Our dealers keep asking for a small robot that cleans hard floors in offices, hotels and hospitals at night, and we need to build one. It should pick up crumbs, scrub, dry and disinfect the floor in a single pass, with nobody walking behind it. Plan on 2,000 a year. It has to get through a 700 mm gap, turn round in a 900 mm aisle and slip under tables, so keep it below 620 mm high. Dry weight under 80 kg, because two people get it into a van. I want at least 1,100 m² an hour on an open floor, 4.5 hours of work on a charge, 20 L of clean water and room for 13 L of dirty.

It will meet 1 in 12 ramps and 15 mm door sills, and stairs that it must never go down. If the power fails at working speed it has to stop within 0.35 m on the level, and it must stay put on the ramp. Nothing it does to the floor may harm a passer-by. We'll submit it to IEC 63327. It must charge overnight from the 24 V class, 20 A chargers that the dealers already stock. Cleaners should be able to change whatever wears on the floor without tools, and empty the dirty water into a floor gully without lifting a full tank. Dealers' fitters do everything else with ordinary hand tools.

We have sheet metal, welding, machining, coating and final assembly in house. Around us are the usual foundries, plastics and rubber moulders, extruders, tube and wire benders, spring makers, forgers, woodworkers, printing bureaus and electronics assemblers, plus the catalogue suppliers.

The designer's answer:

**What a 900 mm aisle leaves**

The aisle sets the layout. To turn on the spot, nothing may lie more than 450 mm from the middle of the driven axle. To make 1,100 m²/h I need 0.31 m²/s. At 0.8 m/s, a slow walk, a 450 mm path gives 0.45 × 0.8 × 3,600 = 1,300 m²/h, which leaves 15 % for turns and overlap.

One 450 mm disc brush ahead of the wheels would put the nose about 82 + 50 + 450 = 580 mm from the axle, which is too far. Two 230 mm discs would fit, but they push crumbs about instead of lifting them, and they usually need two drives. A roller of 80 mm diameter covers the same width in a fifth of the length and throws crumbs back toward the suction. So from the front I have roller, squeegee, wheels, battery and two castors. The body comes to 650 × 580 mm and its furthest corner is 385 mm from the axle's middle, so it turns in a 770 mm circle.

I budget 270 W on average, so 4.5 h needs 1,215 Wh. Lead-acid at about 35 Wh/kg would weigh 35 kg. A 25.6 V, 50 Ah lithium iron phosphate pack holds 1,280 Wh in 12.5 kg and takes 2.5 h on a 20 A charger. It lies low behind the axle.

**Driving, stopping and not tipping**

The worst mass is 70 kg dry plus 22 L clean and 15 L dirty, 107 kg. On a 1 in 12 ramp that pulls back with 87 N, and rolling drag adds about 21 N and the dragging blades about 20 N. At a wheel radius of 82.5 mm that is 5.3 N m per wheel. A 6.5 inch hub servo gives 6.5 N m without gears. Geared motors laid along the axle would take most of the 340 mm between the chassis sides, where pump, valves and fan have to go.

Each hub has a 6 N m brake that springs on when power goes. Together they give 2 × 6 / 0.0825 = 145 N. That holds the 107 kg on the ramp and stops it on the level from 0.8 m/s in 0.24 m, plus 0.04 m if the brakes take 50 ms to drop in. With a full dirty tank I estimate that the castors lift at about 2 m/s². The brakes alone slow that machine at 145 / 85 = 1.7 m/s², and the drag of tyres and blades makes it about 2.1, so the castors can lift. Two rollers on sprung arms, 7 mm off the floor and 77 mm ahead of the axle, catch the nose then. Their arms give 14 mm, so they don't lift the tyres off at a sill. A quarter-turn handle at the rear frees both brakes by cable, for pushing a dead robot.

The chassis is welded from 6.35 mm S235 plate, laser cut. With 525 N on one wheel, 32 mm outside the plate's middle, the bending is 17 N m. Over a 60 mm strip that is 41 MPa. In 3 mm sheet it would be 180 MPa, with little margin for a sill taken at speed. The thick plate also takes M4 to M6 threads directly. Deck, bulkhead and upper frame are 3 and 4.76 mm steel, since they carry less.

**Scrubbing, then drying what was wetted**

At full pressure I expect 110 N under the roller. With bristle friction near 0.3 that asks for 110 × 0.3 × 0.04 = 1.3 N m. The motor gives 0.5 N m at 2,500 rpm, so a 16 to 48 tooth belt gives about 1.4 N m after losses, at about 830 rpm. That is under a tenth more than a guess, so the torque has to be measured at full pressure before the motor is settled. A motor inside the roller would sit in the wet and still need a reducer. The belt runs outside the right-hand side plate (left and right are as seen from the front).

The head swings on a cross shaft. A screw actuator rocks a yoke that lifts the head about 20 mm, or presses it through two springs. Those give 52 N each at 96 mm from the shaft, or 82 N at the roller, and the head's weight adds the rest. That needs about 10 N m. The 500 N actuator has a 71.5 mm lever, so about 36 N m.

Hanging the squeegee on the head would make its pressure follow the brush's. It gets its own actuator and two vertical guide rods, with springs that let it float. An aluminium carrier 466 mm long holds two rubber blades, so they reach past the brush at both ends. It rocks on two pins, so a bump under one end doesn't jam the rods. Air, water and crumbs rise through one duct into a basket in the dirty tank, and a 100 W bypass fan draws the air on.

For disinfection I dose the clean water with ozone and shine UV-C on the floor from a bar under the chassis, inside a rubber curtain that ends 3 mm above the floor. All rubber parts made to drawing are EPDM, which bears both.

**Skin, tanks and wiring**

The outside has many openings, screw bosses and hidden edges, so at 2,000 a year I injection mould it in ABS, PC-ABS and PC, mostly 3.5 mm thick. Vacuum forming would leave every boss to be glued on. Moulded flanges get 5.2 mm holes for M4 screws, to take up shrinkage. The tanks are closed vessels of 22 and 15 L, so they are rotationally moulded in HDPE, without a seam. They stand on a drip tray and plug onto docks as they are set down. The dirty one drains through a motorised valve in the chassis floor.

Lidar, cameras, ranging sensors, drives, pump, valves and actuators are bought. A made control board switches the loads. Each side has one loom, which rises to the board through 38 mm grommets. The motor lead and the water hose cross to the head near its shaft, where they move least.

**Building it and keeping it running**

The chassis is welded and coated, then gets wheels, castors, pump and drives, and then the head on its shaft. The upper frame is built up with its skin as one body and screwed down. Front panel, squeegee, battery, tanks and lid follow. A cleaner undoes two thumb screws, takes off the head's left door and slides the brush out. Each blade slides out to the left after one thumb screw. With head and squeegee lifted, its two end seals pull out downward. The battery is a fitter's job: tanks, level sensors and tray out, four hatch screws, then 12.5 kg up, forward and out through the top.

**Against the brief**

- Gap, aisle and height: met, at 580 mm wide for 700, a 770 mm turning circle for 900 and 550 mm high for 620.
- Dry mass: met by estimate, 70 of 80 kg with cables and hoses.
- Output: to be tested. It makes 1,300 m²/h on straight runs, and turns and overlap may take most of the 15 % in hand. A strip of about 64 mm along walls stays unscrubbed.
- Running time: to be tested. At the budgeted 270 W the pack lasts 4.7 h, which leaves little in hand. Constant full brush pressure would bring it below 4.5 h, so the mean load has to be measured at the pressure that cleans, and the battery sized for it.
- Water: met, 22 and 15 L for 20 and 13. If the blades recover nearly everything, the dirty tank has to be emptied before the clean one is used up.
- Ramp: met for driving, at 5.3 of 6.5 N m per wheel, and for holding, at 87 of 145 N. Crossing its foot at work is missed: the floor there rises 18 mm under the roller, and the head floats up 15 mm at most, and only 8.5 mm at full pressure, so the lift raises it before the foot, which leaves a strip unscrubbed. At the top the floor falls 18 mm under the roller and 11 mm under the blades, which reach down only 6 and 7 mm, so a strip may stay unscrubbed and wet. The head needs more travel both ways, and the squeegee more downward.
- 15 mm sills: missed at a creep, else to be tested. The lifted head and blades clear them by about 5 mm, but the UV curtain has to bend over them and the 50 mm castors need some speed to climb. In doorways the robot would creep, and larger castors have no room under the battery, so it takes an empty doorway at speed. The miss stays open until battery and deck rise for larger castors and the climb is worked out with full tanks.
- Power-off stop: met on the level, about 0.28 of 0.35 m.
- Stairs: to be tested. The front drop sensors sit 284 mm ahead of the wheels, and normal braking at 1.5 m/s² after 50 ms of delay takes 0.25 m, so looking straight down they would leave only about 30 mm. From 80 mm up they look 45° forward, which adds 80 mm and leaves about 110 mm, but they must be tested on shiny floors. The rear ones sit only 30 mm behind where the castors touch the floor, so reversing must be kept to 0.2 m/s.
- Disinfection: missed as it stands. If 5 % of the bar's 12 W becomes UV-C, the floor gets 0.6 / (0.48 × 0.8) = 1.6 J/m² at full speed. That is little, and the ozone has about 0.1 s before the blades. Going slower would miss the output, so the bar needs a stronger source, sized from the dose needed, and, with only 14 W in hand over 4.5 h, a larger battery. The battery's bay is full, so the deck must rise, within the 70 mm left under the height limit.
- Harm to passers-by: to be tested, for stray UV-C and for ozone in the air. The bumper is only 6 mm deep and is a last resort, so the robot creeps within 0.3 m of an obstacle, save for the frame of an empty doorway. Someone may step into it, so the speed there must be worked out from what the sensors see past the frame. The ozone's air leaves the clean tank through the vent in its filler cap, so the cap has a carbon filter there. The bar goes off at sills, ramp feet and halts.
- IEC 63327: to be tested.
- Charging: to be tested with the stocked chargers. It takes about 2.5 h at 20 A, but they must end at 29.2 V and need a plug with our pilot contact. An adapter lead has to supply it, and isn't among the parts yet.
- Wear parts without tools: met for brush, blades and the squeegee's two end seals, missed for tyres and castors, which are bolted on, and for the UV curtain, which rubs over sills and is bonded, so it needs a push-on holder. The seals touch the floor, and bonded ones would have to be cut off, so each has a barbed rubber peg that pushes up into a hole in the carrier. For the buyer: may fitters change tyres and castors?
- Other service with hand tools: to be tested. Most parts are screwed, but bumper and UV curtain must be cut off and bonded anew.
- Draining in place: met, with the robot standing over the gully.
- Crumbs, scrubbing and drying in one pass: to be tested. In turns the brush sweeps wider than the blades and could leave them slippery, so 0.5 m before each one the water is shut off and the head starts to rise. From full pressure the lift frees the brush after 3.7 mm of stroke at 7 mm/s, or about 0.4 m. Turns are scrubbed only where a straight run crosses them.

**Stairs, stray UV-C, ozone and slippery turns**

The model that follows lacks the stronger UV-C source, the larger battery, the higher deck, the longer travel for ramps, the larger castors, the curtain's holder and the adapter lead. They hold up its release, and so do the tests on stairs, for stray UV-C, for ozone in the air and in turns.

design.py (build123d, millimetres) builds the pieces and their assembly, and ends with product, the parts list, where each made piece names the folder of its shop programs. Its other words: bodies: what moves as one, the first standing still; joins: how the copies of a body hold; joints: a tree, each at 0 in the pose drawn; stops: copies that meet at the end of a range; loops: pins that close a linkage; couples: gears, screws, belts and cables; followers: pushed along until they touch; rolls: how it runs on the floor; springs: their two ends; cables: drawn only; order: each copy with the way it comes from, and how far; show: about six seconds of the product at work; along: threaded on before the wire is fixed; carries: the load of its use; yearly: how many are made in a year; spec: the ratings, loads, sizes and flows of such a product; drives: what moves each axis. Part 1 of 5:

FILE: design.py
"""Autonomous floor scrubber with a front roller. Millimetres; z up, the front toward -y, the origin on the floor."""

import functools
import math
from bisect import bisect
from itertools import accumulate

from build123d import *


SIDES = (-1, 1)
CUT, KEEP = Mode.SUBTRACT, Mode.INTERSECT
FAR = 400  # past the robot on every side
T19, T30, T48, T64 = 1.9, 3.04, 4.76, 6.35  # stock sheet
CLEAR = {3: 3.4, 4: 4.5, 5: 5.5, 6: 6.6}  # clearance holes
DRAFT = math.tan(math.radians(1))

# ---------------------------------------------------------------- axes
ROLLER_Y, ROLLER_R = -230, 40
ROLLER = (ROLLER_Y, ROLLER_R)
PIVOT = (-109, 72)  # y, z of the head's cross shaft
LIFT_UP, LIFT_DOWN, FLOAT = 9.5, 3, 7  # degrees
HEAD_STOP = 10.3  # degrees; 1 mm of actuator past the end switch the hood meets the chassis, and the head is still clear of low bezel and skirt
SQUEEGEE_Y, SQUEEGEE_LIFT, SQUEEGEE_DROP = -145, 20, 7  # at work the actuator runs down so far, and the squeegee floats that far down and 13 mm up
SQUEEGEE_ROLL, ROCKER_Z = 1.1, 26.75  # degrees each way to the heads of the rods' screws, 4.5 mm at the blades' ends; height of that axis
WHEEL_Y, WHEEL_R, WHEEL_W, TRACK = -16, 82.5, 48, 410  # 6.5 inch hub servos with spring brakes
TIP_ROLLER, TIP_R, TIP_W = (-93, 27), 20, 20  # y, z of the anti-tip rollers
TIP_PIVOT, TIP_SWING = (22, 46), 7  # their sprung arms give 14 mm under 42 to 67 N, so the tyres keep their grip on a 20 mm sill and at the foot of an 8 degree ramp
CASTER_X, CASTER_Y = 120, 235
HINGE = (302, 499)  # y, z of the lid's axis

# ---------------------------------------------------------------- skin
WALL, SEAM, BOND = 3.5, 0.8, 0.15
# A plan section: z, half width, front y, rear y, y of the widest place, fullness in front and behind, taper toward the front.
BODY = [(105, 256, -290, 317, 20, 3.1, 4.2, 0), (157, 254, -287, 315, 20, 3.1, 4.2, 0), (217, 251, -284, 313, 20, 3.0, 4.2, 0),
        (278, 247, -280, 311, 20, 2.9, 4.2, 0), (338, 241, -275, 308, 20, 2.8, 4.2, 0), (384, 236, -270, 305, 20, 2.72, 4.2, 0),
        (400, 233.5, -268, 303, 20, 2.68, 4.2, 0), (416, 229, -265.5, 301, 20, 2.62, 4.2, 0), (431, 224.5, -263, 298.5, 20, 2.56, 4.2, 0),
        (447, 222.5, -261.5, 297, 20, 2.53, 4.2, 0), (505, 221, -260, 295, 20, 2.5, 4.2, 0)]  # the neck has draft
FLARE = [(70, 284.5, -319.5, 319.5, 20, 10, 4.2, 0.08), (87, 284, -319, 319, 20, 10, 4.2, 0.08), (94, 283, -316, 318.5, 20, 9.6, 4.2, 0.08),
         (101, 282, -308.5, 318, 20, 8.2, 4.2, 0.08), (108, 279, -300.5, 317.5, 20, 6.2, 4.2, 0.07), (113, 271, -295, 317, 20, 4.7, 4.2, 0.04),
         (117, 260, -291, 316.6, 20, 3.5, 4.2, 0.01), (123, 255.5, -289, 316.3, 20, 3.1, 4.2, 0)]
SKIRT_BOTTOM, SKIRT_TOP, SHELL_TOP = 77, 200.5, 497
LIP_Z, LIP_H, LIP_OUT = 84, 7, 6  # rubber bumper
EDGE, EDGE_WAY_D = (4.5, 2.8), 4  # depth and height of the switch strip in the bumper; its lead's hole at the rear
# The upper half of the lip's section: out from the skirt, up from the crest.
LIP_OUTSIDE = [(LIP_OUT, 0), (5.7, 2), (4.6, 3.2), (3, LIP_H / 2), (BOND - 0.1, 3.1)]
LIP_INSIDE = [(BOND - 0.1, 2), (3, 2.65), (4.15, 2.4), (4.9, 1.7), (EDGE[0] + 0.02, 0.8)]  # thin flanks, and a rib that lies on the strip
LID_Z, CREASE_Z, CROWN_Z, CROWN_Y = 499, 510, 550, -25
# Seams seen from the side: y, z.
SKIRT_SEAM = [(-300, 120), (-262, 128), (-195, 143), (-110, 168), (-45, 195)]
PANEL_TOP = [(-300, 417.5), (-240, 415.5), (-198, 411), (-166, 399), (-148, 378)]
PANEL_FOOT = [(-141, 201), (-148, 187), (-166, 176), (-193, 167), (-235, 157), (-300, 146)]
STRIP_Z, STRIP_END, COLLAR_END = 483, -148, -62
SLOT_Z, SLOT_H, SLOT_END = 226, 42, -154  # the lidar's slot: middle, height in front, y of its ends
BAY_X = 34  # half width of the lidar's bay
BAND_BACK = [(0, -223), (150, -200), (250, -150)]  # x, y of the band's back wall
BAND_WALL = 2.5
GRILLE_X, GRILLE_PITCH, GRILLE_HOLE, GRILLE_ROWS = 95.5, (7.2, 4.3), (5, 3), (5, 6, 7, 8, 7, 6, 5)
OVALS, OVAL, OVAL_SEAT = [(156, 336), (198, 307.5)], (38, 18), 5  # x, z of the ranging sensors
LAMP_X, LAMP_Y, LAMP_Z, LAMP = 66.5, -279.5, 165, (30, 10)
POD_X, POD_Z, POD_TOP, POD_FOOT, POD_H = 116.5, 149, 33, 90, 42  # funnels of the line lasers
POD_WINDOW, POD_WINDOW_Z, POD_BACK = (22, 20), 155.5, -258
EYE_Z, EYE, EYE_WINDOW_Z, EYE_WINDOW, EYE_BACK = 450.5, (117, 42), 454.5, (79, 17), -245  # upper camera
EYE_LAND_Z, EYE_LAND_R = 427.6, 500  # a land blunts the bezel's lower edge
LOW_Z, LOW, LOW_WINDOW_Z, LOW_WINDOW, LOW_BACK = 104, (90, 22), 107, (80, 10.5), -285  # low camera
LOW_HEEL, LOW_SLOPE = -310, 14  # from here the floor of its tunnel rises over the lifted head
BEZEL_WALL, COLLAR_WALL = 2, 3

# ---------------------------------------------------------------- what carries the skin
DECK_Z = 201.5
DECK_TOP = DECK_Z + T30
BULKHEAD_Y, APRON_Y, UPRIGHT_Y = -185, -228, 281  # their front faces
UPRIGHT_BACK, APRON_Z = UPRIGHT_Y + T48, 139.6
APRON_FOOT = APRON_Z - 2 * T30
FLANGE_W = 17  # of shell and light strip
FRAME_Z = SHELL_TOP - WALL - T48  # underside of the top frame
FLANGE_HOLE = 5.2  # for M4; the room takes up the scatter of the moulding's shrinkage
BOSS_D, PILOT = 7.6, 3.1  # for 3.9 tapping screws
PANEL_BOSSES = [(s * x, BULKHEAD_Y, z) for s in SIDES for x, z in ((172, 382), (188, 272))]
PANEL_PEGS, PEG_D = [(s * 166, APRON_Y + 9, 184) for s in SIDES], 8.3  # they push into grommets
COLLAR_BOSSES = [(s * 166, APRON_Y, 147) for s in SIDES]
BAND_BOSSES = [(52, SLOT_Z), (140, SLOT_Z)]
SKIRT_ANGLES, EAR_IN, EAR_TIP, EAR_W = [s * a for s in SIDES for a in (34, 66, 99)], 16, 11, 24
GATE_ANGLES, GATE_RELIEF = [a for a in SKIRT_ANGLES if abs(a) != 66], 8  # the skirt is gated at the tips of four ears, and the deck has a hole over each gate's scar
NOSE_ANGLES, NOSE_Z, NOSE_TIP = [s * 147 for s in SIDES], 127, 7  # the skirt's front ears
LOW_BOSS_X, LOW_EAR = 50, 2.8
DROP_FRONT, DROP_REAR, DROP_PITCH, FOOT_T = (TRACK / 2, -300, 80), (146, 288), 30, 2  # drop sensors: 284 ahead of each wheel, and behind each castor
DROP_BOSSES = [(s * DROP_FRONT[0] + k * DROP_PITCH / 2, DROP_FRONT[1]) for s in SIDES for k in SIDES]
SERVICE, SERVICE_Z = (230, 56), 152  # opening in the rear of the skirt
HINGE_X, HINGE_W, HINGE_DROP, HINGE_REACH, HINGE_PITCH = 62, 44, 32, 63, 26
HINGE_ROWS = {262: 11.5, 246: 14.5}  # y of the arms' screws: depth of their holes in the lid
HINGE_SCREW_X = [s * HINGE_X + k * HINGE_PITCH / 2 for s in SIDES for k in SIDES]
LID_BOSSES = [(x, y) for x in HINGE_SCREW_X for y in HINGE_ROWS]
PULL_PLANE, PULL, PULL_CUT = Plane((0, 30, 542.5)), (94, 40), (86, 32)  # flush pull behind the crown
CONSOLE, CONSOLE_TILT = (262, 172), 5
CONSOLE_PLANE = Plane((0, 150, 539), x_dir=(1, 0, 0), z_dir=(0, math.sin(math.radians(CONSOLE_TILT)), math.cos(math.radians(CONSOLE_TILT))))
DISPLAY_CUT = (230, 146)  # 10.1 inch panel
STOP_Y, STOP_Z, STOP_HOLE = 261, 521, 16.2
LID_WAY_ANGLE, LID_WAY_IN, LID_WAY_D, LID_NOTCH = 42, 12.5, 8, 12  # the lid's leads pass the top frame and the shell's flange here, outside the tanks' opening
HANDLE_PITCH, PUSH_Z, PUSH_SPACER, PUSH_HOLE = 110, 440, (10, 5.3, 18), 11  # a strap handle on the back stands on spacers, which pass through the shell
PUSH_SCREWS = [(s * HANDLE_PITCH / 2, PUSH_Z) for s in SIDES]


# ---------------------------------------------------------------- features
def block(x0, x1, y0, y1, z0, z1):
    return Solid.make_box(abs(x1 - x0), abs(y1 - y0), abs(z1 - z0), Plane((min(x0, x1), min(y0, y1), min(z0, z1))))


def rod(d, a, b, d_end=None):
    """A round from a to b; with d_end, a cone."""
    run = Vector(b) - Vector(a)
    start = Plane(a, z_dir=run)
    return Solid.make_cone(d / 2, d_end / 2, run.length, start) if d_end else Solid.make_cylinder(d / 2, run.length, start)


def rounded(points):
    """A face through corners (u, v) or (u, v, radius)."""
    face = Face(Wire.make_polygon([p[:2] for p in points]))
    for p in points:
        if len(p) > 2:
            face = face.fillet_2d(p[2], [face.vertices().sort_by_distance((*p[:2], 0))[0]])
    return face if face.normal_at().Z > 0 else -face


def oblong(w, h, r=None, grow=0):
    """A rounded rectangle about the origin; without r, a slot."""
    w, h, r = w / 2 + grow, h / 2 + grow, (h / 2 - 0.5 if r is None else r) + grow
    return rounded([(-w, -h, r), (w, -h, r), (w, h, r), (-w, h, r)])


def facing(x, y, z):
    """A plane that looks forward."""
    return Plane((x, y, z), x_dir=(1, 0, 0), z_dir=(0, -1, 0))


def across(face, x0=-FAR, x1=FAR):
    """A side outline (y, z), drawn through from x0 to x1."""
    return Solid.extrude(Plane.YZ.offset(x0) * face, (x1 - x0, 0, 0))


def upright(face, z0, z1):
    return Solid.extrude(Plane.XY.offset(z0) * face, (0, 0, z1 - z0))


def ruled(*faces):
    return Solid.make_loft([f.outer_wire() for f in faces], ruled=True)


def level_edges(shape, z):
    """The edges that lie at a height."""
    return shape.edges().filter_by(lambda edge: all(abs((edge @ t).Z - z) < 0.01 for t in (0, 0.3, 0.6, 1)))


def between(rows, at, keys=None):
    """The row at a place, on curves through the given rows that never overshoot them."""
    keys = keys or [r[0] for r in rows]
    rates = [[(v - u) / (q - p) for u, v in zip(a, b)] for a, b, p, q in zip(rows, rows[1:], keys, keys[1:])]
    slopes = [rates[0], *([2 * p * q / (p + q) if p * q > 0 else 0 for p, q in zip(a, b)] for a, b in zip(rates, rates[1:])), rates[-1]]
    k = min(max(bisect(keys, at) - 1, 0), len(rows) - 2)
    h = keys[k + 1] - keys[k]
    t = (at - keys[k]) / h
    return [(1 + 2 * t) * (1 - t) ** 2 * a + t * (1 - t) ** 2 * h * p + t * t * (3 - 2 * t) * b + t * t * (t - 1) * h * q
            for a, b, p, q in zip(rows[k], rows[k + 1], slopes[k], slopes[k + 1])]


def plan_point(row, angle, inset=0.0):
    """A point of a plan section; angle 0 is the rear, 180 the front."""
    z, half, front, rear, wide, n_front, n_rear, taper = row

    def on(a):
        s, c = math.sin(math.radians(a)), math.cos(math.radians(a))
        n = n_rear if c > 0 else n_front
        r = (abs(s) ** n + abs(c) ** n) ** (-1 / n)
        return Vector(half * r * s * (1 - taper * max(-r * c, 0) ** 1.4), wide + r * c * (rear - wide if c > 0 else wide - front), z)

    way = (on(angle + 1) - on(angle - 1)).normalized()
    return on(angle) + Vector(way.Y, -way.X, 0) * inset


def loop(point_at, count=40):
    return Wire([Edge.make_spline([point_at(-360 * k / count) for k in range(count)], periodic=True, parameters=list(range(count + 1)))])


def plan(row, inset=0.0):
    return loop(lambda angle: plan_point(row, angle, inset))


def lofted(rows, inset, count):
    """A smooth solid through plan sections at even steps, or the one that lies inset inside it."""
    keys = [0, *accumulate(math.hypot(b[0] - a[0], (abs(b[1] - a[1]) + abs(b[2] - a[2])) / 2) for a, b in zip(rows, rows[1:]))]
    wires = []
    for k in range(count):
        s = keys[-1] * k / (count - 1)
        a, row, b = (between(rows, s + d, keys) for d in (-2, 0, 2))
        lean = math.atan2((a[1] - b[1] + b[2] - a[2]) / 2, b[0] - a[0])

        def point_at(angle):
            up, inward = plan_point(b, angle) - plan_point(a, angle), plan_point(row, angle, 1) - plan_point(row, angle)
            here = math.atan2(up.dot(inward), up.Z)
            return plan_point([row[0] - inset * math.sin(lean), *row[1:]], angle, inset * (1 - math.sin(lean) * math.sin(here)) / math.cos(here))

        wires.append(loop(point_at))
    return Solid.make_loft(wires)


@functools.cache
def hull(inset):
    return lofted(BODY, inset, 34)


@functools.cache
def tub(inset):
    return lofted(FLARE + [between(BODY, z) for z in (140, 170, 210)], inset, 30)


@functools.cache
def dome(inset):
    """The lid: a crown over a bevelled rim, with the display's console and the stop button's pad behind it."""
    _, half, front, rear, wide, n_front, n_rear, _ = between(BODY, LID_Z)
    rim = [(LID_Z + dz, half - d, front + d, rear - d, wide, n_front, n_rear, 0) for dz, d in ((-8, -1.5), (0, 0), (5, 3.5), (11, 10), (32, 34), (56, 61))]
    crown = [(CROWN_Z - (CROWN_Z - CREASE_Z) * (f * f - 0.0025) - inset, (half - 10) * f, CROWN_Y + (front + 10 - CROWN_Y) * f, CROWN_Y + (rear - 10 - CROWN_Y) * f * (0.65 + 0.35 * f),
              CROWN_Y + (wide - CROWN_Y) * f * f, 2 + (n_front - 2) * f, 2 + (n_rear - 2) * f, 0) for f in (1.2 - 1.15 * k / 11 for k in range(12))]
    console = ruled(*(CONSOLE_PLANE.offset(-inset - d) * oblong(*CONSOLE, 16, grow - inset) for d, grow in ((30, 6), (2, 0.5), (0, -1.5))))
    pad = rod(40 - 2 * inset, (0, STOP_Y, LID_Z + 3), (0, STOP_Y, STOP_Z - inset), 32 - 2 * inset)
    recess = ruled(*(PULL_PLANE.offset(d - inset) * oblong(*PULL, 8, 1.5 + 0.8 * inset + d / 4) for d in (0, 14)))
    return (lofted(rim, inset, 20) & Solid.make_loft([loop(lambda angle: plan_point(r, angle + 180 * bool(inset))) for r in crown])).fuse(console, pad) - recess


@functools.cache
def hollow(form):
    """The wall of a lofted form, open at both ends."""
    sides = [form(inset).faces().sort_by(SortBy.AREA).filter_by(GeomType.BSPLINE)[-1] for inset in (0, WALL)]
    rims = [Face.make_surface_from_curves(*(side.edges().sort_by(Axis.Z)[end] for side in sides)) for end in (0, -1)]
    return Solid(Shell(sides + rims)).fix()


def skin_at(x, z):
    """The point of the body's front at x and z."""
    _, half, front, _, wide, n, _, _ = between(BODY, z)
    return Vector(x, wide - (wide - front) * (1 - (abs(x) / half) ** n) ** (1 / n), z)


def skin_plane(x, z):
    along, up = skin_at(x + 1, z) - skin_at(x - 1, z), skin_at(x, z + 1) - skin_at(x, z - 1)
    return Plane(skin_at(x, z), x_dir=along, z_dir=along.cross(up))


def rim_point(angle, inset=11):
    return plan_point(between(BODY, SHELL_TOP), angle, inset)


SKIRT_EARS = [tuple(plan_point(between(BODY, SKIRT_TOP), a, EAR_IN))[:2] for a in SKIRT_ANGLES]
SKIRT_GATES = [plan_point(between(BODY, SKIRT_TOP), a, EAR_IN + EAR_TIP) for a in GATE_ANGLES]
SHELL_SCREWS = [rim_point(s * a) for s in SIDES for a in (28, 62, 92, 114)]
NOSE_EARS = [tuple(plan_point(between(BODY, NOSE_Z), a, EAR_IN))[:2] for a in NOSE_ANGLES]
STRIP_SCREWS = [rim_point(s * a) for s in SIDES for a in (130, 164)]


def shifted(points, by):
    """An open line of points, moved to its left."""
    ways = [Vector(b[0] - a[0], b[1] - a[1]).normalized() for a, b in zip([points[0], *points], [*points[1:], points[-1]])]
    return [(p[0] - w.Y * by, p[1] + w.X * by) for p, w in zip(points, ways)]


def panel_side(grow=0.0):
    """The front panel's field."""
    line = shifted(PANEL_TOP + PANEL_FOOT, grow)
    top, foot = line[:len(PANEL_TOP)], line[len(PANEL_TOP):]
    way = (Vector(foot[0]) - Vector(top[-1])).normalized()
    upper, lower = Edge.make_spline(top, [(1, -0.03), way], scale=False), Edge.make_spline(foot, [way, (-1, -0.13)], scale=False)
    rest = Wire.make_polygon([foot[-1], (-FAR, foot[-1][1] - 10), (-FAR, top[0][1] + 5), top[0]], close=False)
    return across(Face(Wire([upper, Edge.make_line(top[-1], foot[0]), lower, *rest.edges()])))


def above_skirt(grow=0.0):
    """All that lies over the skirt's upper edge."""
    line, top = shifted(SKIRT_SEAM, -grow), SKIRT_TOP - grow
    rest = Wire.make_polygon([line[-1], (line[-1][0] + 2, top), (FAR, top), (FAR, 600), (-FAR, 600), (-FAR, line[0][1]), line[0]], close=False)
    return across(Face(Wire([Edge.make_spline(line), *rest.edges()])))


def strip_side(grow=0.0):
    return across(rounded([(-FAR, STRIP_Z - grow), (STRIP_END - 22 + grow, STRIP_Z - grow, 14), (STRIP_END + 14 + grow, SHELL_TOP + 9), (-FAR, SHELL_TOP + 9)]))


def slot_side(grow=0.0, end=SLOT_END, r=4):
    """The lidar's slot, which opens toward the front."""
    near, far = (SLOT_H / 2 + grow - (y + 284) * 1.2 * DRAFT for y in (-FAR, end))
    return across(rounded([(-FAR, SLOT_Z - near), (end + grow, SLOT_Z - far, r), (end + grow, SLOT_Z + far, r), (-FAR, SLOT_Z + near)]))


def before_band(back=0.0):
    """All that lies in front of the band's back wall."""
    line = shifted(BAND_BACK, back)
    rest = Wire.make_polygon([line[-1], (FAR, line[-1][1]), (FAR, -FAR), (line[0][0], -FAR), line[0]], close=False)
    return upright(Face(Wire([Edge.make_three_point_arc(*line), *rest.edges()])), 150, 300)


def beside_bay(out=0.0):
    return upright(rounded([(BAY_X + out + 2.4, -320), (FAR, -320), (FAR, -100), (BAY_X + out - 1.4, -100)]), 150, 300)


def pod_mouth(side, grow):
    top, foot, h = POD_TOP / 2 + grow * 0.6, POD_FOOT / 2 + grow * 1.7, POD_H / 2 + grow
    return skin_plane(side * POD_X, POD_Z).offset(0.6) * rounded([(-foot, -h, 9 + grow), (foot, -h, 9 + grow), (top, h, 9 + grow), (-top, h, 9 + grow)])


def pod_rim(side, grow, lean):
    """A pod's outline, drawn straight back so that the panel comes off forward."""
    return ruled(*(Pos(0, d, 0) * pod_mouth(side, BEZEL_WALL + grow + lean * d * DRAFT) for d in (-8, 16)))


def pod(side, grow=0.0, back=0.0):
    """The funnel of a line laser."""
    throat = [facing(side * (POD_X - 2), POD_BACK - BEZEL_WALL + d, POD_WINDOW_Z) * oblong(*POD_WINDOW, 1, grow - less) for d, less in ((0, 0), (back, 0.3))]
    return ruled(pod_mouth(side, grow), *throat)


def eye(grow=0.0, back=0.0):
    """The funnel of the upper camera."""
    return ruled(facing(0, skin_at(0, EYE_Z).Y - 3, EYE_Z - 0.5) * oblong(*EYE, grow=grow + 3), *(facing(0, EYE_BACK - BEZEL_WALL + d, EYE_WINDOW_Z) * oblong(*EYE_WINDOW, grow=grow + 2.4 - less) for d, less in ((0, 0), (back, 0.3))))


def low_eye(front, back, end=LOW_BACK):
    """The tunnel of the low camera, grown so much at each end."""
    return ruled(facing(0, -330, LOW_Z) * oblong(*LOW, grow=front), facing(0, end, LOW_Z) * oblong(*LOW, grow=back))


def under_low_eye(up=0.0, end=LOW_BACK + 10):
    """The room under the sloping floor of the low camera's tunnel."""
    front, back = ((y, LOW_Z - LOW[1] / 2 + up + (y - LOW_HEEL) * math.tan(math.radians(LOW_SLOPE))) for y in (-340, end))
    return across(rounded([front, (front[0], 50), (back[0], 50), back]))


def oval_plane(x, z):
    """The seat of a ranging sensor, straight behind its opening."""
    aside = skin_plane(x, z).z_dir * OVAL_SEAT
    return skin_plane(x + aside.X, z + aside.Z).offset(-OVAL_SEAT)


def oval_hole(x, z, grow=0.0):
    return ruled(*(Pos(0, -d, 0) * (oval_plane(x, z) * oblong(*OVAL, grow=grow + 0.1 + 2 * d * DRAFT)) for d in (-0.5, 18)))


def oval_seat(x, z):
    """A flat seat behind an oval."""
    at = oval_plane(x, z)
    return ruled(at * oblong(OVAL[0] + 6, OVAL[1] + 4), at.offset(OVAL_SEAT + 0.5 - WALL) * oblong(OVAL[0] + 16, OVAL[1] + 6))


def lamp_seat(side):
    return ruled(*(facing(side * LAMP_X, LAMP_Y - d, LAMP_Z) * oblong(*LAMP, 3.5, 2 + d / 10) for d in (0, 4)))


def lamp_hole(side, grow=0.0):
    return ruled(*(facing(side * LAMP_X, LAMP_Y - d, LAMP_Z) * oblong(*LAMP, 3.5, grow + 0.1 + d * DRAFT * 0.6) for d in (-1, 12)))


def service_hole(out=330, grow=0.0):
    return ruled(*(facing(0, y, SERVICE_Z) * oblong(*SERVICE, 12, grow + (y - 310) * 2 * DRAFT) for y in (out, 300)))


def edge_way(out=330, grow=0.0):
    return rod(EDGE_WAY_D + 2 * grow, (0, 312, LIP_Z), (0, out, LIP_Z), EDGE_WAY_D + 2 * grow + (out - 312) * 2 * DRAFT)


def hinge_notch(side, grow=0.0):
    half, low = HINGE_W / 2 + 1 + grow, HINGE[1] - HINGE_DROP - 1 - grow
    return Solid.extrude(facing(side * HINGE_X, 265, 0) * rounded([(-half, low, 3), (half, low, 3), (half + 3, 520), (-half - 3, 520)]), (0, 50, 0))


def lid_way(side, d, toward, z, grow=0.0):
    """A notch for a lead, open toward the inside (1) or the outside (-1)."""
    at = edge_plane(SHELL_TOP, side * LID_WAY_ANGLE, LID_WAY_IN).offset(z - SHELL_TOP)
    return at * (Pos(toward * 8, 0) * oblong(16 + d, d, grow=grow))


@functools.cache
def upper_skin():
    """The wall over the skirt, with the flange that lies on the top frame."""
    row = between(BODY, SHELL_TOP)
    opening = Solid.make_loft([plan([SHELL_TOP + dz, *row[1:]], FLANGE_W - 1.5 * dz * DRAFT) for dz in (-2 * WALL, WALL)], ruled=True)
    flange = Solid.extrude(Face(plan(row, WALL / 2)), (0, 0, -WALL)) - opening
    skin = ((hollow(hull) & block(-FAR, FAR, -FAR, FAR, SKIRT_TOP + SEAM, SHELL_TOP)) + flange).solid()
    return skin.fillet(WALL / 2, level_edges(skin, SHELL_TOP - WALL).sort_by(SortBy.LENGTH)[-1:])


def front_bosses(spots, d=BOSS_D, core=PILOT):
    """Bosses behind a front moulding, and their cored holes."""
    return ([rod(d, (x, y, z), (x, y - 50, z), d + 50 * DRAFT).split(skin_plane(x, z).offset(-WALL / 2), Keep.BOTTOM) for x, y, z in spots],
            [rod(core, (x, y + 1, z), (x, skin_at(abs(x) + 2, z + 2).Y + 4, z), core - 0.45) for x, y, z in spots])


# ---------------------------------------------------------------- mouldings of the skin
def shell_moulding():
    with BuildPart() as shell:
        add(upper_skin())
        add([panel_side(SEAM), strip_side(SEAM / 2), eye(BOND, 1), *(hinge_notch(s) for s in SIDES)], mode=CUT)
        add([ruled(*(lid_way(s, LID_NOTCH, 1, SHELL_TOP + dz, 1.5 * dz * DRAFT) for dz in (-2 * WALL, WALL))) for s in SIDES], mode=CUT)
        with Locations(*SHELL_SCREWS):
            Cylinder(FLANGE_HOLE / 2, 4 * WALL, mode=CUT)
    return shell.part


def make_upper_shell():
    with BuildPart() as shell:
        add(shell_moulding())
        add([rod(PUSH_HOLE, (x, UPRIGHT_BACK, z), (x, FAR, z)) for x, z in PUSH_SCREWS], mode=CUT)
    return shell.part


def make_light_strip():
    with BuildPart() as strip:
        add(upper_skin())
        add(strip_side(), mode=KEEP)
        with Locations(*STRIP_SCREWS):
            Cylinder(FLANGE_HOLE / 2, 4 * WALL, mode=CUT)
    return strip.part


def make_front_panel():
    (bosses, holes), (pegs, cores) = front_bosses(PANEL_BOSSES), front_bosses(PANEL_PEGS, PEG_D, 4)
    with BuildPart() as panel:
        add(hollow(hull) & panel_side())
        add(bosses + pegs + [oval_seat(s * x, z) for s in SIDES for x, z in OVALS] + [lamp_seat(s) for s in SIDES])
        add([slot_side(), *holes, *cores, *(lamp_hole(s) for s in SIDES), *(oval_hole(s * x, z) for s in SIDES for x, z in OVALS),
             *(pod_rim(s, SEAM, -1) for s in SIDES)], mode=CUT)
    return panel.part


def collar_field():
    return (above_skirt(-SEAM) & block(-FAR, FAR, -FAR, COLLAR_END, 100, SKIRT_TOP)) - panel_side(SEAM)


def make_collar():
    bosses, holes = front_bosses(COLLAR_BOSSES)
    with BuildPart() as collar:
        add(collar_field().fuse(*(pod_rim(s, 0.15, 1) & above_skirt(-SEAM) for s in SIDES)) - hull(COLLAR_WALL).cut(*bosses))
        add([pod(s, BEZEL_WALL, BEZEL_WALL) & above_skirt(-SEAM) for s in SIDES])
        add(hull(0), mode=KEEP)
        add([*holes, *(pod(s, 0, 2 * BEZEL_WALL) for s in SIDES)], mode=CUT)
    return collar.part


def edge_plane(z, angle, inset):
    """A level plane at a point of the body's outline; its x points inward."""
    at, further = (plan_point(between(BODY, z), angle, d) for d in (inset, inset + 1))
    return Plane(at, x_dir=further - at, z_dir=(0, 0, 1))


def make_skirt():
    reach, half = EAR_IN + EAR_TIP, EAR_W / 2

    def gusset(top, low):
        return ruled(*(Plane.XY.offset(z) * rounded([(WALL / 2, -t), (EAR_IN - 2, -t), (EAR_IN - 2, t), (WALL / 2, t)]) for z, t in ((low, 0.75), (top, 0.9))))

    with BuildPart() as skirt:
        add(hollow(tub))
        add([block(-FAR, FAR, -FAR, FAR, 0, SKIRT_BOTTOM), above_skirt(), low_eye(BOND + 0.45, BOND), service_hole()], mode=CUT)
        for angle in SKIRT_ANGLES:  # ears that hang from the deck
            side = rounded([(WALL / 2, -0.4), (WALL + 1, -0.4), (WALL + 2.5, DECK_Z - SKIRT_TOP), (reach, DECK_Z - SKIRT_TOP), (reach, DECK_Z - SKIRT_TOP - WALL), (WALL / 2, -WALL)])
            add(edge_plane(SKIRT_TOP, angle, 0).location * Solid.extrude(Plane.XZ.offset(-half) * side, (0, -EAR_W, 0)).fuse(rod(BOSS_D, (EAR_IN, 0, -14), (EAR_IN, 0, 0), BOSS_D + 0.4), gusset(-2, -12)))
        for angle, (x, y) in zip(NOSE_ANGLES, NOSE_EARS):  # ears that hang from the aprons
            at = edge_plane(NOSE_Z, angle, 0).location
            add((at * block(WALL / 2, EAR_IN + NOSE_TIP, -half, half, -10, 10) & above_skirt(2.8)).fuse(at * gusset(4, -6.5)) - above_skirt())
            add([rod(BOSS_D, (x, y, APRON_FOOT - 14), (x, y, NOSE_Z + 2), BOSS_D + 0.3), rod(BOSS_D, (x, y, APRON_FOOT), (x, y, NOSE_Z + 2), BOSS_D + 0.3)])
        add([rod(PILOT, (x, y, z), (x, y, z - 12.5), PILOT - 0.25) for z, ears in ((DECK_Z, SKIRT_EARS), (APRON_FOOT, NOSE_EARS)) for x, y in ears], mode=CUT)
        foot = DROP_FRONT[2] + FOOT_T  # bosses for the drop sensors
        add([rod(6, (x, y, foot), (x, y, foot + 25), 6.6) & tub(WALL / 2) for x, y in DROP_BOSSES])
        add([edge_way(), *(rod(2.4, (x, y, foot), (x, y, foot + 12), 2.15) for x, y in DROP_BOSSES)], mode=CUT)
    return skirt.part


def make_bumper():
    """A soft hollow lip. Its rib hands a push to the switch strip; 65 N from a flat wall press that in by 0.5 mm."""
    row = between(FLARE, LIP_Z)
    upper = LIP_OUTSIDE + LIP_INSIDE
    section = upper + [(out + 0.2 * (out < BOND), -up) for out, up in upper[:0:-1]]  # the skirt leans, so the lower foot is shorter
    rings = [plan([LIP_Z + up, *row[1:]], -out).edge() for out, up in section]
    with BuildPart() as lip:
        add(Solid(Shell([Face.make_surface_from_curves(a, b) for a, b in zip(rings, rings[1:] + rings[:1])])).fix())
    return lip.part


def rounded_dome(inset):
    """The lid's outside or inside, with the corners rounded that are hollow in the lid."""
    body = dome(inset).solid()
    crown = body.faces().filter_by(GeomType.BSPLINE).sort_by(SortBy.AREA)[-1]
    if inset:  # round the pull's recess, and under the stop button
        return body.fillet(WALL / 2, crown.inner_wires().sort_by(Axis.Y)[0].edges() + level_edges(body, STOP_Z - inset))
    roots = [e for e in crown.edges() if (p := e @ 0.5).Y > PULL_PLANE.origin.Y + 30 and p.Z > CREASE_Z + 1 and abs(p.X) > 1]  # of console and pad
    return body.fillet(WALL / 2, [*roots, *level_edges(body, PULL_PLANE.origin.Z)])


def make_lid():
    with BuildPart() as lid:
        add(rounded_dome(0) & block(-FAR, FAR, -FAR, FAR, LID_Z, 600))
        add(rounded_dome(WALL).cut(*(rod(BOSS_D, (x, y, LID_Z - 1), (x, y, LID_Z + 30), BOSS_D + 0.7) for x, y in LID_BOSSES)), mode=CUT)
        add([rod(PILOT, (x, y, LID_Z - 1), (x, y, LID_Z + HINGE_ROWS[y]), PILOT - 0.25) for x, y in LID_BOSSES], mode=CUT)
        with BuildSketch(Plane.XY.offset(CONSOLE_PLANE.origin.Z)):
            with Locations((0, CONSOLE_PLANE.origin.Y)):
                RectangleRounded(*DISPLAY_CUT, 4)
        extrude(amount=25, both=True, mode=CUT)
        extrude(PULL_PLANE * oblong(*PULL_CUT, 4), -WALL, mode=CUT)
        with Locations((0, STOP_Y, STOP_Z)):
            Cylinder(STOP_HOLE / 2, 4 * WALL, mode=CUT)
    return lid.part


def band_room(wall):
    """The channel of the band, that far inside its outer faces."""
    room = (slot_side(-SEAM / 2 - wall, SLOT_END - 2.4 * wall, 4 - wall / 2) & before_band(BAND_WALL - wall)).solid()
    back = room.faces().filter_by(GeomType.CYLINDER).sort_by(SortBy.AREA)[-1]
    return room.fillet(1.5 * BAND_WALL - wall, back.edges().sort_by(SortBy.LENGTH)[-2:])


def grille_holes():
    return [(GRILLE_X + (k - (n - 1) / 2) * GRILLE_PITCH[0], SLOT_Z + (j - 3) * GRILLE_PITCH[1], n == max(GRILLE_ROWS) and k in (0, n - 1)) for j, n in enumerate(GRILLE_ROWS) for k in range(n)]


@functools.cache
def make_right_band():
    with BuildPart() as band:
        add(band_room(0) & beside_bay())
        add([rod(BOSS_D, (x, BULKHEAD_Y, z), (x, -225, z), BOSS_D + 0.7) for x, z in BAND_BOSSES])
        add(hull(0), mode=KEEP)
        add(band_room(BAND_WALL), mode=CUT)
        add([rod(PILOT, (x, BULKHEAD_Y, z), (x, y, z), PILOT - 0.45) for (x, z), y in zip(BAND_BOSSES, (-216, -200.5))], mode=CUT)
        with BuildSketch(facing(0, -200, 0)):
            for x, z, small in grille_holes():
                with Locations((x - small * math.copysign(1.4, x - GRILLE_X), z)):
                    Circle(1.3) if small else SlotOverall(*GRILLE_HOLE)
        extrude(amount=25, mode=CUT)
    return band.part


def make_left_band():
    with BuildPart() as band:
        add(make_right_band())
        mirror(about=Plane.YZ, mode=Mode.REPLACE)
    return band.part


def make_camera_bezel():
    with BuildPart() as bezel:
        add(eye(0, BEZEL_WALL) & hull(0))
        add(rod(2 * EYE_LAND_R, (0, -FAR, EYE_LAND_Z + EYE_LAND_R), (0, 0, EYE_LAND_Z + EYE_LAND_R)), mode=KEEP)
        add(eye(-2.4, 2 * BEZEL_WALL), mode=CUT)
    return bezel.part


def make_low_bezel():
    with BuildPart() as bezel:
        add((low_eye(-0.3, 0.15) - under_low_eye()) & tub(0))
        with BuildSketch(facing(0, LOW_BACK, LOW_WINDOW_Z)):  # ears for the camera
            SlotOverall(2 * LOW_BOSS_X + 9, 9)
        extrude(amount=LOW_EAR)
        add(low_eye(-1.5, -2.6, LOW_BACK - BEZEL_WALL) - under_low_eye(BEZEL_WALL), mode=CUT)
        with BuildSketch(facing(0, LOW_BACK, LOW_WINDOW_Z)):
            SlotOverall(*LOW_WINDOW)
            with GridLocations(2 * LOW_BOSS_X, 0, 2, 1):
                Circle(CLEAR[3] / 2)
        extrude(amount=LOW_EAR, mode=CUT)
    return bezel.part


def make_lamp_lens():
    with BuildPart() as lens:
        extrude(oblong(*LAMP, 3.5, 2), -1.5)
        add(ruled(oblong(*LAMP, 3.5), Plane.XY.offset(6) * oblong(*LAMP, 3.5, -0.1), Plane.XY.offset(6.8) * oblong(*LAMP, 3.5, -0.9)))
        add(ruled(Plane.XY.offset(-1.5) * oblong(*LAMP, 3.5, -1.6), Plane.XY.offset(5) * oblong(*LAMP, 3.5, -1.8)), mode=CUT)
        fillet(level_edges(lens.part, 5), 0.9)
    return lens.part


# ---------------------------------------------------------------- chassis and frame
X, Y, Z = Vector(1, 0, 0), Vector(0, 1, 0), Vector(0, 0, 1)
FLOOR_Z, FLOOR_Y = 70, (-88, 300)
FLOOR_TOP = FLOOR_Z + T64
SIDE_X, SIDE_FLANGE, SIDE_BEND, AXLE_NOTCH = 170, 214, 8, 24
CROSS_Y, CROSS_TOP, REAR_Y = 50, 178, 269.5
AXLE_D, AXLE_FLATS = 14, 12
CASTER_PITCH = 48
DECK_SCREWS = [(s * 192, y) for s in SIDES for y in (-62, 52, 150)]
APRON_X, FOOT_X = (70, 180), (136, 158)
SERVICE_Y, SERVICE_HALF, SERVICE_FOOT = 301, 122, 118
SWITCH_X, SOCKET_X, REAR_EYE_X, PANEL_THREAD = -46, 46, 90, 20
RELEASE, RELEASE_PITCH, VENT_X = (24, 42, 20), 34, (27.5, 65)  # case of the brake release, in the middle of the service panel; the vents beside it
RELEASE_SCREWS = [(s * RELEASE_PITCH / 2, SERVICE_Z) for s in SIDES]
BATTERY, BATTERY_Y, BATTERY_PITCH, BATTERY_FOOT, PAD = (330, 175, 121), 181, 120, 14, (40, 120, 6)
BATTERY_FEET = [(i * BATTERY_PITCH / 2, BATTERY_Y + j * BATTERY_PITCH / 2) for i in SIDES for j in SIDES]
HATCH, HATCH_EARS, HATCH_EAR = (171, 66, REAR_Y + T64 / 2), (95, 205), (196, 15)  # half width, front, rear; y of its ears; their reach and half width
HATCH_SCREWS = [(s * (HATCH_EAR[0] - 6), y) for s in SIDES for y in HATCH_EARS]
HAND_HOLE = [(-30, -110, 20), (104, -110, 20), (104, -34, 10), (156, -34, 15), (156, 28, 15), (-30, 28, 20)]  # over pump, valve, strainer, lift actuator and their plugs
BATTERY_GRIP_X = 145
LIDAR_Y, LIDAR_PCD = -248, 36
LIDAR_SCREWS = [(LIDAR_PCD / 2 * math.sin(math.radians(a)), LIDAR_Y + LIDAR_PCD / 2 * math.cos(math.radians(a))) for a in (0, 120, 240)]
ROOF_Z, ROOF_SCREWS = 244.4, [(s * 20, 262) for s in SIDES]
CAMERA_PITCH, CAMERA_SPACER, LASER_PITCH = 60, 40, 14
FAN, FAN_EARS, BUFFER_H = (-100, -38), 58, 15
FAN_SCREWS = [(FAN[0] + FAN_EARS * math.cos(math.radians(a)), FAN[1] + FAN_EARS * math.sin(math.radians(a))) for a in (90, 210, 330)]
CUFFS, CUFF_D = [(0, SQUEEGEE_Y), FAN], 44
FITTINGS, FITTING_D = [(120, 43), (-32, 43)], 16
DRAIN, DRAIN_D, SPILL, SPILL_HOLE = (136, -66), 31, (-76, -150), 26  # the waste tank's outlet; the liner's spout, far from the electrics
DECK_WAYS, BULKHEAD_WAYS, TRUNK_WAY_D = [(s * 167, -161) for s in SIDES], [(s * 162, 308) for s in SIDES], 38  # their grommets pass an 18-way Micro-Fit plug, 28 x 11
NOSE_WAY, WAY_D = (0, -203), 25
LOOM_D, LOOM_CLIP, LOOM_Z = 14, (12, 2, 17), 150  # a loom's splice, and its clip: width, thickness, reach of the screw
SPLICES = [Vector(x, CROSS_Y - LOOM_D / 2 - LOOM_CLIP[1], LOOM_Z) for x in (-92, 68)]
CLIP_SCREWS = [(p.X + LOOM_CLIP[2], LOOM_Z) for p in SPLICES]
TIP_X, TIP_TAB, TIP_BUSH = SIDE_X - 1.2, (-60, -38, 141), (8.05, 10, 9.5, 15, 1)  # outer face of a tip arm; front, rear and inner end of its spring's tab; its bush
TIP_SPRING_AT, TIP_SPRING, TIP_SLOT, TIP_PAD = (152, -49), (18, 2, 7, 51), (11, 8.6), (-70, -84)  # the pad meets the floor plate between these y
TIP_SPRINGS = [(s * TIP_SPRING_AT[0], TIP_SPRING_AT[1]) for s in SIDES]
STOP_PAD = (-204, -192)  # y of the hood's top where it meets the horns of the sides
BOARD, BOARD_AT, BOARD_HOLES, STANDOFF_H = (124, 100, 1.6), (-78, 345), (114, 90), 10
BOARD_SCREWS = [(BOARD_AT[0] + i * BOARD_HOLES[0] / 2, BOARD_AT[1] + j * BOARD_HOLES[1] / 2) for i in SIDES for j in SIDES]
OPENING = (197, -181, 277, 115, 110)  # in the top frame: half width, front, rear, corner radii
UPRIGHT_HALF, HINGE_SCREW_Z = 88, 476
CROSS_BACK = CROSS_Y + T64
SIDE_WAY, FLOOR_WAY, SENSOR_WAY, SMALL_WAY_D, ROOF_WAY_D = (84, 156), (44, 36), (14, 446), 12, 20
STRAINER = (120, 20)
# Bought units that stand on two feet: size, screw, feet apart, and the plane of each copy.
UNITS = {
    "UV-C bar": ((480, 40, 22), 4, 300, [Plane((0, 130, FLOOR_Z), X, -Z)]),
    "Drop sensor": ((20, 12, 11), 3, DROP_PITCH, [Plane((s * x, y, z)) for x, y, z in (DROP_FRONT, (*DROP_REAR, FLOOR_TOP)) for s in SIDES]),
    "Drain valve": ((34, 34, 40), 4, 46, [Plane((*DRAIN, FLOOR_TOP))]),
    "Pump": ((44, 100, 46), 4, 58, [Plane((68, -16, FLOOR_TOP), -X, Z)]),
    "Valve": ((26, 34, 46), 4, 38, [Plane((5, -12, FLOOR_TOP), X, Z)]),
    "Strainer": ((30, 30, 52), 4, 42, [Plane((*STRAINER, FLOOR_TOP), X, Z)]),
    "Ozone unit": ((70, 30, 34), 4, 82, [Plane((-98, 31, FLOOR_TOP), X, Z)]),
    "Wheel drive": ((96, 84, 32), 4, 108, [Plane((108, CROSS_BACK, 124), -X, Y)]),
    "Roller drive": ((70, 56, 26), 4, 82, [Plane((-120, CROSS_BACK, 136), -X, Y)]),
    "Main fuse": ((50, 20, 10), 4, 62, [Plane((-63, CROSS_BACK, 94), -X, Y)]),
    "Contactor": ((50, 36, 28), 4, 62, [Plane((10, CROSS_BACK, 101), -X, Y)]),
    "Minus bar": ((50, 18, 10), 4, 62, [Plane((-37, CROSS_BACK, 143.5), -X, Y)]),
    "Fuse holder": ((44, 22, 20), 4, 56, [Plane((12, CROSS_BACK, 167), -X, Y)]),
    "Computer": ((104, 120, 34), 3, 116, [Plane((82, BULKHEAD_Y, 345), -X, -Y)]),  # its sockets look up and down, clear of the board's plugs
    "Sonar": ((36, 24, 19), 3, 46, [Plane((s * GRILLE_X, BULKHEAD_Y, SLOT_Z), X, -Y) for s in SIDES]),
    "Level sensor": ((28, 22, 6), 3, 38, [Plane((60, BULKHEAD_Y + T30, SENSOR_WAY[1]), -Z, Y), Plane((0, UPRIGHT_Y, 250), X, -Y)]),
}
SOCKETS = {"Wheel drive": (4,), "Roller drive": (3,), "Fuse holder": (2, 2), "Computer": (6, 3), "Sonar": (2,), **dict.fromkeys(["Ozone unit", "Drop sensor", "Main fuse", "Minus bar"], ())}  # along each long side
SOCKET_W = {"Wheel drive": 21, "Roller drive": 17}  # for two-pole power plugs, Mini-Fit Sr and XT60; the others are 9 wide
# Studs for ring lugs: thread and places. They look into the battery's bay.
STUDS, STUD_Z = {"Main fuse": (5, [(15, 0), (-15, 0)]), "Contactor": (6, [(16, 10), (-16, 10)]), "Minus bar": (5, [(17, 0), (0, 0), (-17, 0)])}, 10
CURTAIN_Z, CURTAIN_WALL, CURTAIN_NOTCH = (3, 68), 2, (18, 52)  # round the UV-C bar; width and foot of the notch for its plug

# ---------------------------------------------------------------- head, lift and squeegee
PLATE_X = 235  # inner faces of the side plates
PLATE_OUT = PLATE_X + T30
HOOD_R, HOOD_WALL, HOOD_LIP = 43, 2.5, (-283, 56, 59.5)  # lip: front y, underside, top
HOOD_TOP = ROLLER_R + HOOD_R + HOOD_WALL
PORTS, PORT_D, PORT_DEPTH = [(-191, 78.5, 225), (-186.5, 22, 0), (-269, 65, 100)], 3.3, 16  # y, z, way that the slit opens
FACE_X, FACE_Y, FACE_BOW, FACE_BROW, FACE_Z, FACE_WALL = (-217, 210), -291, 3.5, 6, (20.5, 62), 2.5
FACE_REAR, FACE_SCREWS = -275.5, [(x, -279.6) for x in (-190, -65, 65, 190)]
FACE_SLOT = 5  # the inner screws locate the face; the outer ones stand in slots, which take up its shrinkage
SPRAY_D, SPRAY_WALL, SPRAY_Y, SPRAY_Z, SPRAY_X, SPRAY_BEND, SPRAY_TOP = 6.35, 0.9, -277, 20.5, -224.5, 13, 48
NOZZLES, NOZZLE_D, SPRAY_HOLE = [-196 + 56 * k for k in range(8)], 1.2, 6.5
FEED_HOLE, FEED_SLEEVE, ELBOW_Z = 9, (9.2, 6.1, 34, 60.5), 67  # the sleeve joins spray tube and elbow through the hood's lip: outside, bore, foot, top
BELT_PITCH, BELT_TEETH, BELT_W, BELT_C, BELT_ANGLE, BIG_TEETH, SMALL_TEETH = 3, 91, 9, 87.16, 27, 48, 16  # HTD 273-3M
BELT_PLANE = Plane((0, *ROLLER), (0, math.cos(math.radians(BELT_ANGLE)), math.sin(math.radians(BELT_ANGLE))), X)
PULLEY_X, PULLEY_FACE, PULLEY_FLANGE, PULLEY_HUB = 238.7, 10.3, 1.2, 7
PULLEY_W = PULLEY_FACE + 2 * PULLEY_FLANGE
CASE_R, CASE_DEPTH, CASE_WALL, CAP_R, CAP_DEPTH, HEAD_HALF = (29.5, 14), 16.4, 2, 27, 19.5, 263
MOTOR_D, MOTOR_L, MOTOR_PCD = 57, 90, 44


def on_belt(u, v):
    return tuple(BELT_PLANE.from_local_coords((u, v)))[1:]


MOTOR = on_belt(BELT_C, 0)
MOTOR_SCREWS = [on_belt(BELT_C + u * MOTOR_PCD / 2, v * MOTOR_PCD / 2) for u, v in ((1, 0), (0, 1), (0, -1))]
CASE_EARS = [(56, 26.5), (56, -26.5)]
CAP_EARS, CAP_LEDGE = [(-22, 25), (31, -12)], (-24, -12, 15)
THUMBS = [(-173, 60), (-275, 21)]
DOWELS, DOWEL, DOWEL_SEAT, DOWEL_HOLE = [(-273.5, 53), (-181.5, 40)], (3, 6), 2.98, 3.2  # they locate the door by a hole and a slot
DOOR_TOP = SKIRT_BOTTOM - 2.5  # the door passes under the skirt
SKID = (-268, 10, 15)  # from here the side plates rise toward the front, and lift the head over an edge
PLATE_CROWN = (-239, 85, 45)  # up to here they follow the skirt, which they near when the head is lifted
TAB_Y, TAB_Z, TAB_END, GRIP_X, GRIP_Z, GRIP_SEAT = -282, (33, 55), -223, -231, 44, 2.2
CARTRIDGES = [Plane((-PLATE_OUT, *ROLLER), Y, X), Plane((PLATE_X, *ROLLER), Y, -X)]
BEARING, SEAL, SEAL_Z = (12, 28, 8), (12, 22, 7), 10  # bearing 6001; lip seal
HOUSING_D, HOUSING_FLANGE, HOUSING_NOSE, HOUSING_L, HOUSING_PCD = 44, 7.5, 31, 17, 36
HOUSING_HOLES = [(HOUSING_PCD / 2 * math.cos(math.radians(a)), HOUSING_PCD / 2 * math.sin(math.radians(a))) for a in (0, 120, 240)]

HUB_D, HUB_Z, HUB_SPIGOT, PIN_Z, PIN = 42, (8.5, 14, 18, 21.5, 45), 24, 33, (4, 30)
CORE_X, CORE_D, TUFT_PITCH, TUFT_TWIST = (-216, 213), 38, 4, 214  # the rows turn a quarter in TUFT_TWIST
SHAFT_D, SHAFT_HALF, CLIP_X = 9.525, 246, 242.6  # 3/8 inch bright bar
BUSH = (9.6, 11.91, 7.9, 17.5, 1.2)  # 3/8 x 15/32 x 5/16 inch: bore, outside, length, flange, its thickness
SPACER_D, SPACER_WALL = 12.7, 1.2
YOKE_HALF, YOKE_Y, YOKE_BORE, GUIDE_L, GUIDE_HOLE = 48, (-220, -76), 9.6, 40, 6.2
YOKE_TOP = HOOD_TOP + GUIDE_L
LUG_X, GUIDE_SLOT = YOKE_HALF + 0.6 + BUSH[4], (14.4, 8.5, -202.3)  # inner faces of the lugs; the slots' rear ends stop the float
SPRINGS, SPRING = [(s * 28, -205) for s in SIDES], (15, 1.6, 6, 45)  # outside, wire, coils, free length
SPRING_L = GUIDE_L - T30
TIP_TAB_Z = FLOOR_Z - GUIDE_L  # the tab of a tip arm rests on the head of its spring's guide
CLEVIS_HALF, CLEVIS_PIN, CLEVIS_PITCH, CLEVIS_BORE = 13, 18, 20, 6.1
LIFT_PIN = (-94.5, YOKE_TOP + CLEVIS_PIN)
LIFT_EYE = (CROSS_Y - CLEVIS_PIN, LIFT_PIN[1])
ACTUATOR_SHUT, ACTUATOR_STROKE = 115, 30  # its end switch ends the lift
CARRIER, CARRIER_Z, CARRIER_ROOM, CARRIER_WEB = (466, 52), (17, 30), 30, 4  # as long as the head's side plates allow
SEAL_PEG = (8, 10, 12.6, 28.5)  # holes for the end seals' pegs: distance from the carrier's end, bore, counterbore and its floor; the pegs stay under the carrier's top, as the roller motor is near
BLADE_Y, BLADE_T, BEAD, BEAD_Z, BLADE_PLAY = 20.5, 3, 6, (19.5, 23.5), 0.2  # each blade hangs by its bead in a T-slot, and slides out to the left
NOTCHES, NOTCH = 8, (12, 11)
BLADE_LOCKS, LOCK_L, LOCK_BITE = [(-215, SQUEEGEE_Y + s * BLADE_Y) for s in SIDES], 8, 0.6  # a thumb screw pinches each bead
RISER_D, RISER_WALL, RISER_TOP, PORT_BORE = 34.925, 1.5, 193, 29
BAR_HALF, BAR_Z, BAR_FOOT, BAR_PLAY, BAR_WINDOW = 130, 34.5, 20.5, 0.3, (37, 16)  # the carrier rocks in this channel; the actuator's eye dips through the window
BAR_TOP, BAR_IN = BAR_Z + T30, CARRIER[1] / 2 + BAR_PLAY
ROCKER, ROCKER_THREAD, ROCKER_BORE, ROCKER_TAP, ROCKER_DRILL = (4, 4), 5, 4.1, 6.5, 8  # shoulder screws: diameter and length
GUIDE_X, GUIDE_ROD_L, SLEEVE, SLEEVE_PITCH, SQUEEGEE_ACT_X = 118, 142.5, (22, 141.5, 49, 8), 37, 75  # sleeve: outside, length, flange, its thickness; it guides 120 mm of rod, from 60 over the floor
GUIDES, SLEEVE_NOSE = [(s * GUIDE_X, SQUEEGEE_Y) for s in SIDES], (16, 72)  # the spring lies round the sleeve's nose: its diameter, and its shoulder under the deck
SQUEEGEE_SPRING, SQUEEGEE_SPRING_L = (19.5, 1.3, 14, 128), DECK_Z - SLEEVE_NOSE[1] - BAR_TOP  # 10.5 N each; with its weight the squeegee presses 35 N
FORK_HALF, FORK_SLOT, FORK_PIN, FORK_BASE, FORK_HOLES = 12.7, 6.3, 20.5, (-22, -8.5), [(s * 4.5, -15.2) for s in SIDES]
FORK_SCREWS = [(SQUEEGEE_ACT_X + u, SQUEEGEE_Y + v) for u, v in FORK_HOLES]
HANGER_PIN, HANGER_TAB, HANGER_BORE = 8, 12, 6.3  # the second actuator hangs from two lugs, whose tabs stand in slots of the deck; the bore's play takes up the welding jig's error
HANGERS = [(SQUEEGEE_ACT_X + s * (CLEVIS_HALF - T30 / 2), SQUEEGEE_Y) for s in SIDES]
CLEVISES = [Plane((0, LIFT_PIN[0], YOKE_TOP), X, Z), Plane((0, CROSS_Y, LIFT_EYE[1]), X, -Y)]

# ---------------------------------------------------------------- tanks
LINER_Z, LINER_WALL, LINER_RIM, LINER_PEG, LINER_RIB = 208, 2.5, 14, (0, 48), 3.5
TANK_Z, TANK_WALL, TANK_EDGE, TANK_DRAFT = LINER_Z + LINER_WALL + LINER_RIB, 4, 8, 0.6
WASTE_PLAN, WASTE_TOP = (190, -174, 19, 108, 20), 506  # 15 L when the float shuts
CLEAN_PLAN, CLEAN_TOP = (190, 23, 270, 20, 103), 490  # 22 L
LINER_PLAN = (194.5, -177.8, 274, 112, 107)
TANK_FOOT = (32, 24, 3.2)  # root, sole, height; the feet keep the outlets 2 mm off the ground
TANK_FEET = {sizes: [(s * x, y) for s in SIDES for x, y in spots] for sizes, spots in ((WASTE_PLAN, [(158, -10), (105, -128)]), (CLEAN_PLAN, [(158, 52), (100, 232)]))}
WASTE_MOUTH, FILLER, FILLER_D = (135, -158, 1, 70, 16), (0, 80), 80
PIPE_D, PIPE_WALL, PIPE_TOP, PIPE_HOLE = 36, 2, 480, 36.1
BASKET, BASKET_Y, BASKET_WALL = (110, 96, 60), -70, 2
GASKET_T, GASKET_SQUEEZED, PIPE_GASKET = 3, 2, (49, 37, 6)
RIVET_NUT, RIVET_FLANGE = (7, 17), 0.8
HANDLES = [Plane((s * 155, -56, WASTE_TOP), Y, Z) for s in SIDES] + [Plane((0, 165, CLEAN_TOP))]
HANDLE_NUTS = [p.from_local_coords((s * HANDLE_PITCH / 2, 0)) for p in HANDLES for s in SIDES]


def bent(a, b, out, turn, t, leg, r=None, corner=3):
    """A flange with its bend. The flat ends on a to b, on its inner face, and runs toward out; the leg goes toward turn."""
    r, run, k = r or t, Vector(b) - Vector(a), math.sqrt(0.5)
    at = lambda u, v: Vector(a) + out * u + turn * v
    bend = Face(Wire([Edge.make_three_point_arc(at(0, 0), at(r * k, r - r * k), at(r, r)), Edge.make_line(at(r, r), at(r + t, r)),
                      Edge.make_three_point_arc(at(r + t, r), at((r + t) * k, r - (r + t) * k), at(0, -t)), Edge.make_line(at(0, -t), at(0, 0))]))
    flat = Plane(at(r, r), run, run.cross(turn)) * rounded([(0, 0), (run.length, 0), (run.length, leg, corner), (0, leg, corner)])
    return [Solid.extrude(bend, run), Solid.extrude(flat, out * t)]


def mirrored(half):
    """An outline from its right half."""
    return half + [(-p[0], *p[1:]) for p in half[::-1]]


def swung(point, centre, angle):
    """Where a point (y, z) of an arm lies when the arm's front has risen by an angle."""
    return tuple(Vector(centre) + (Vector(point) - Vector(centre)).rotate(Axis.Z, -angle))[:2]
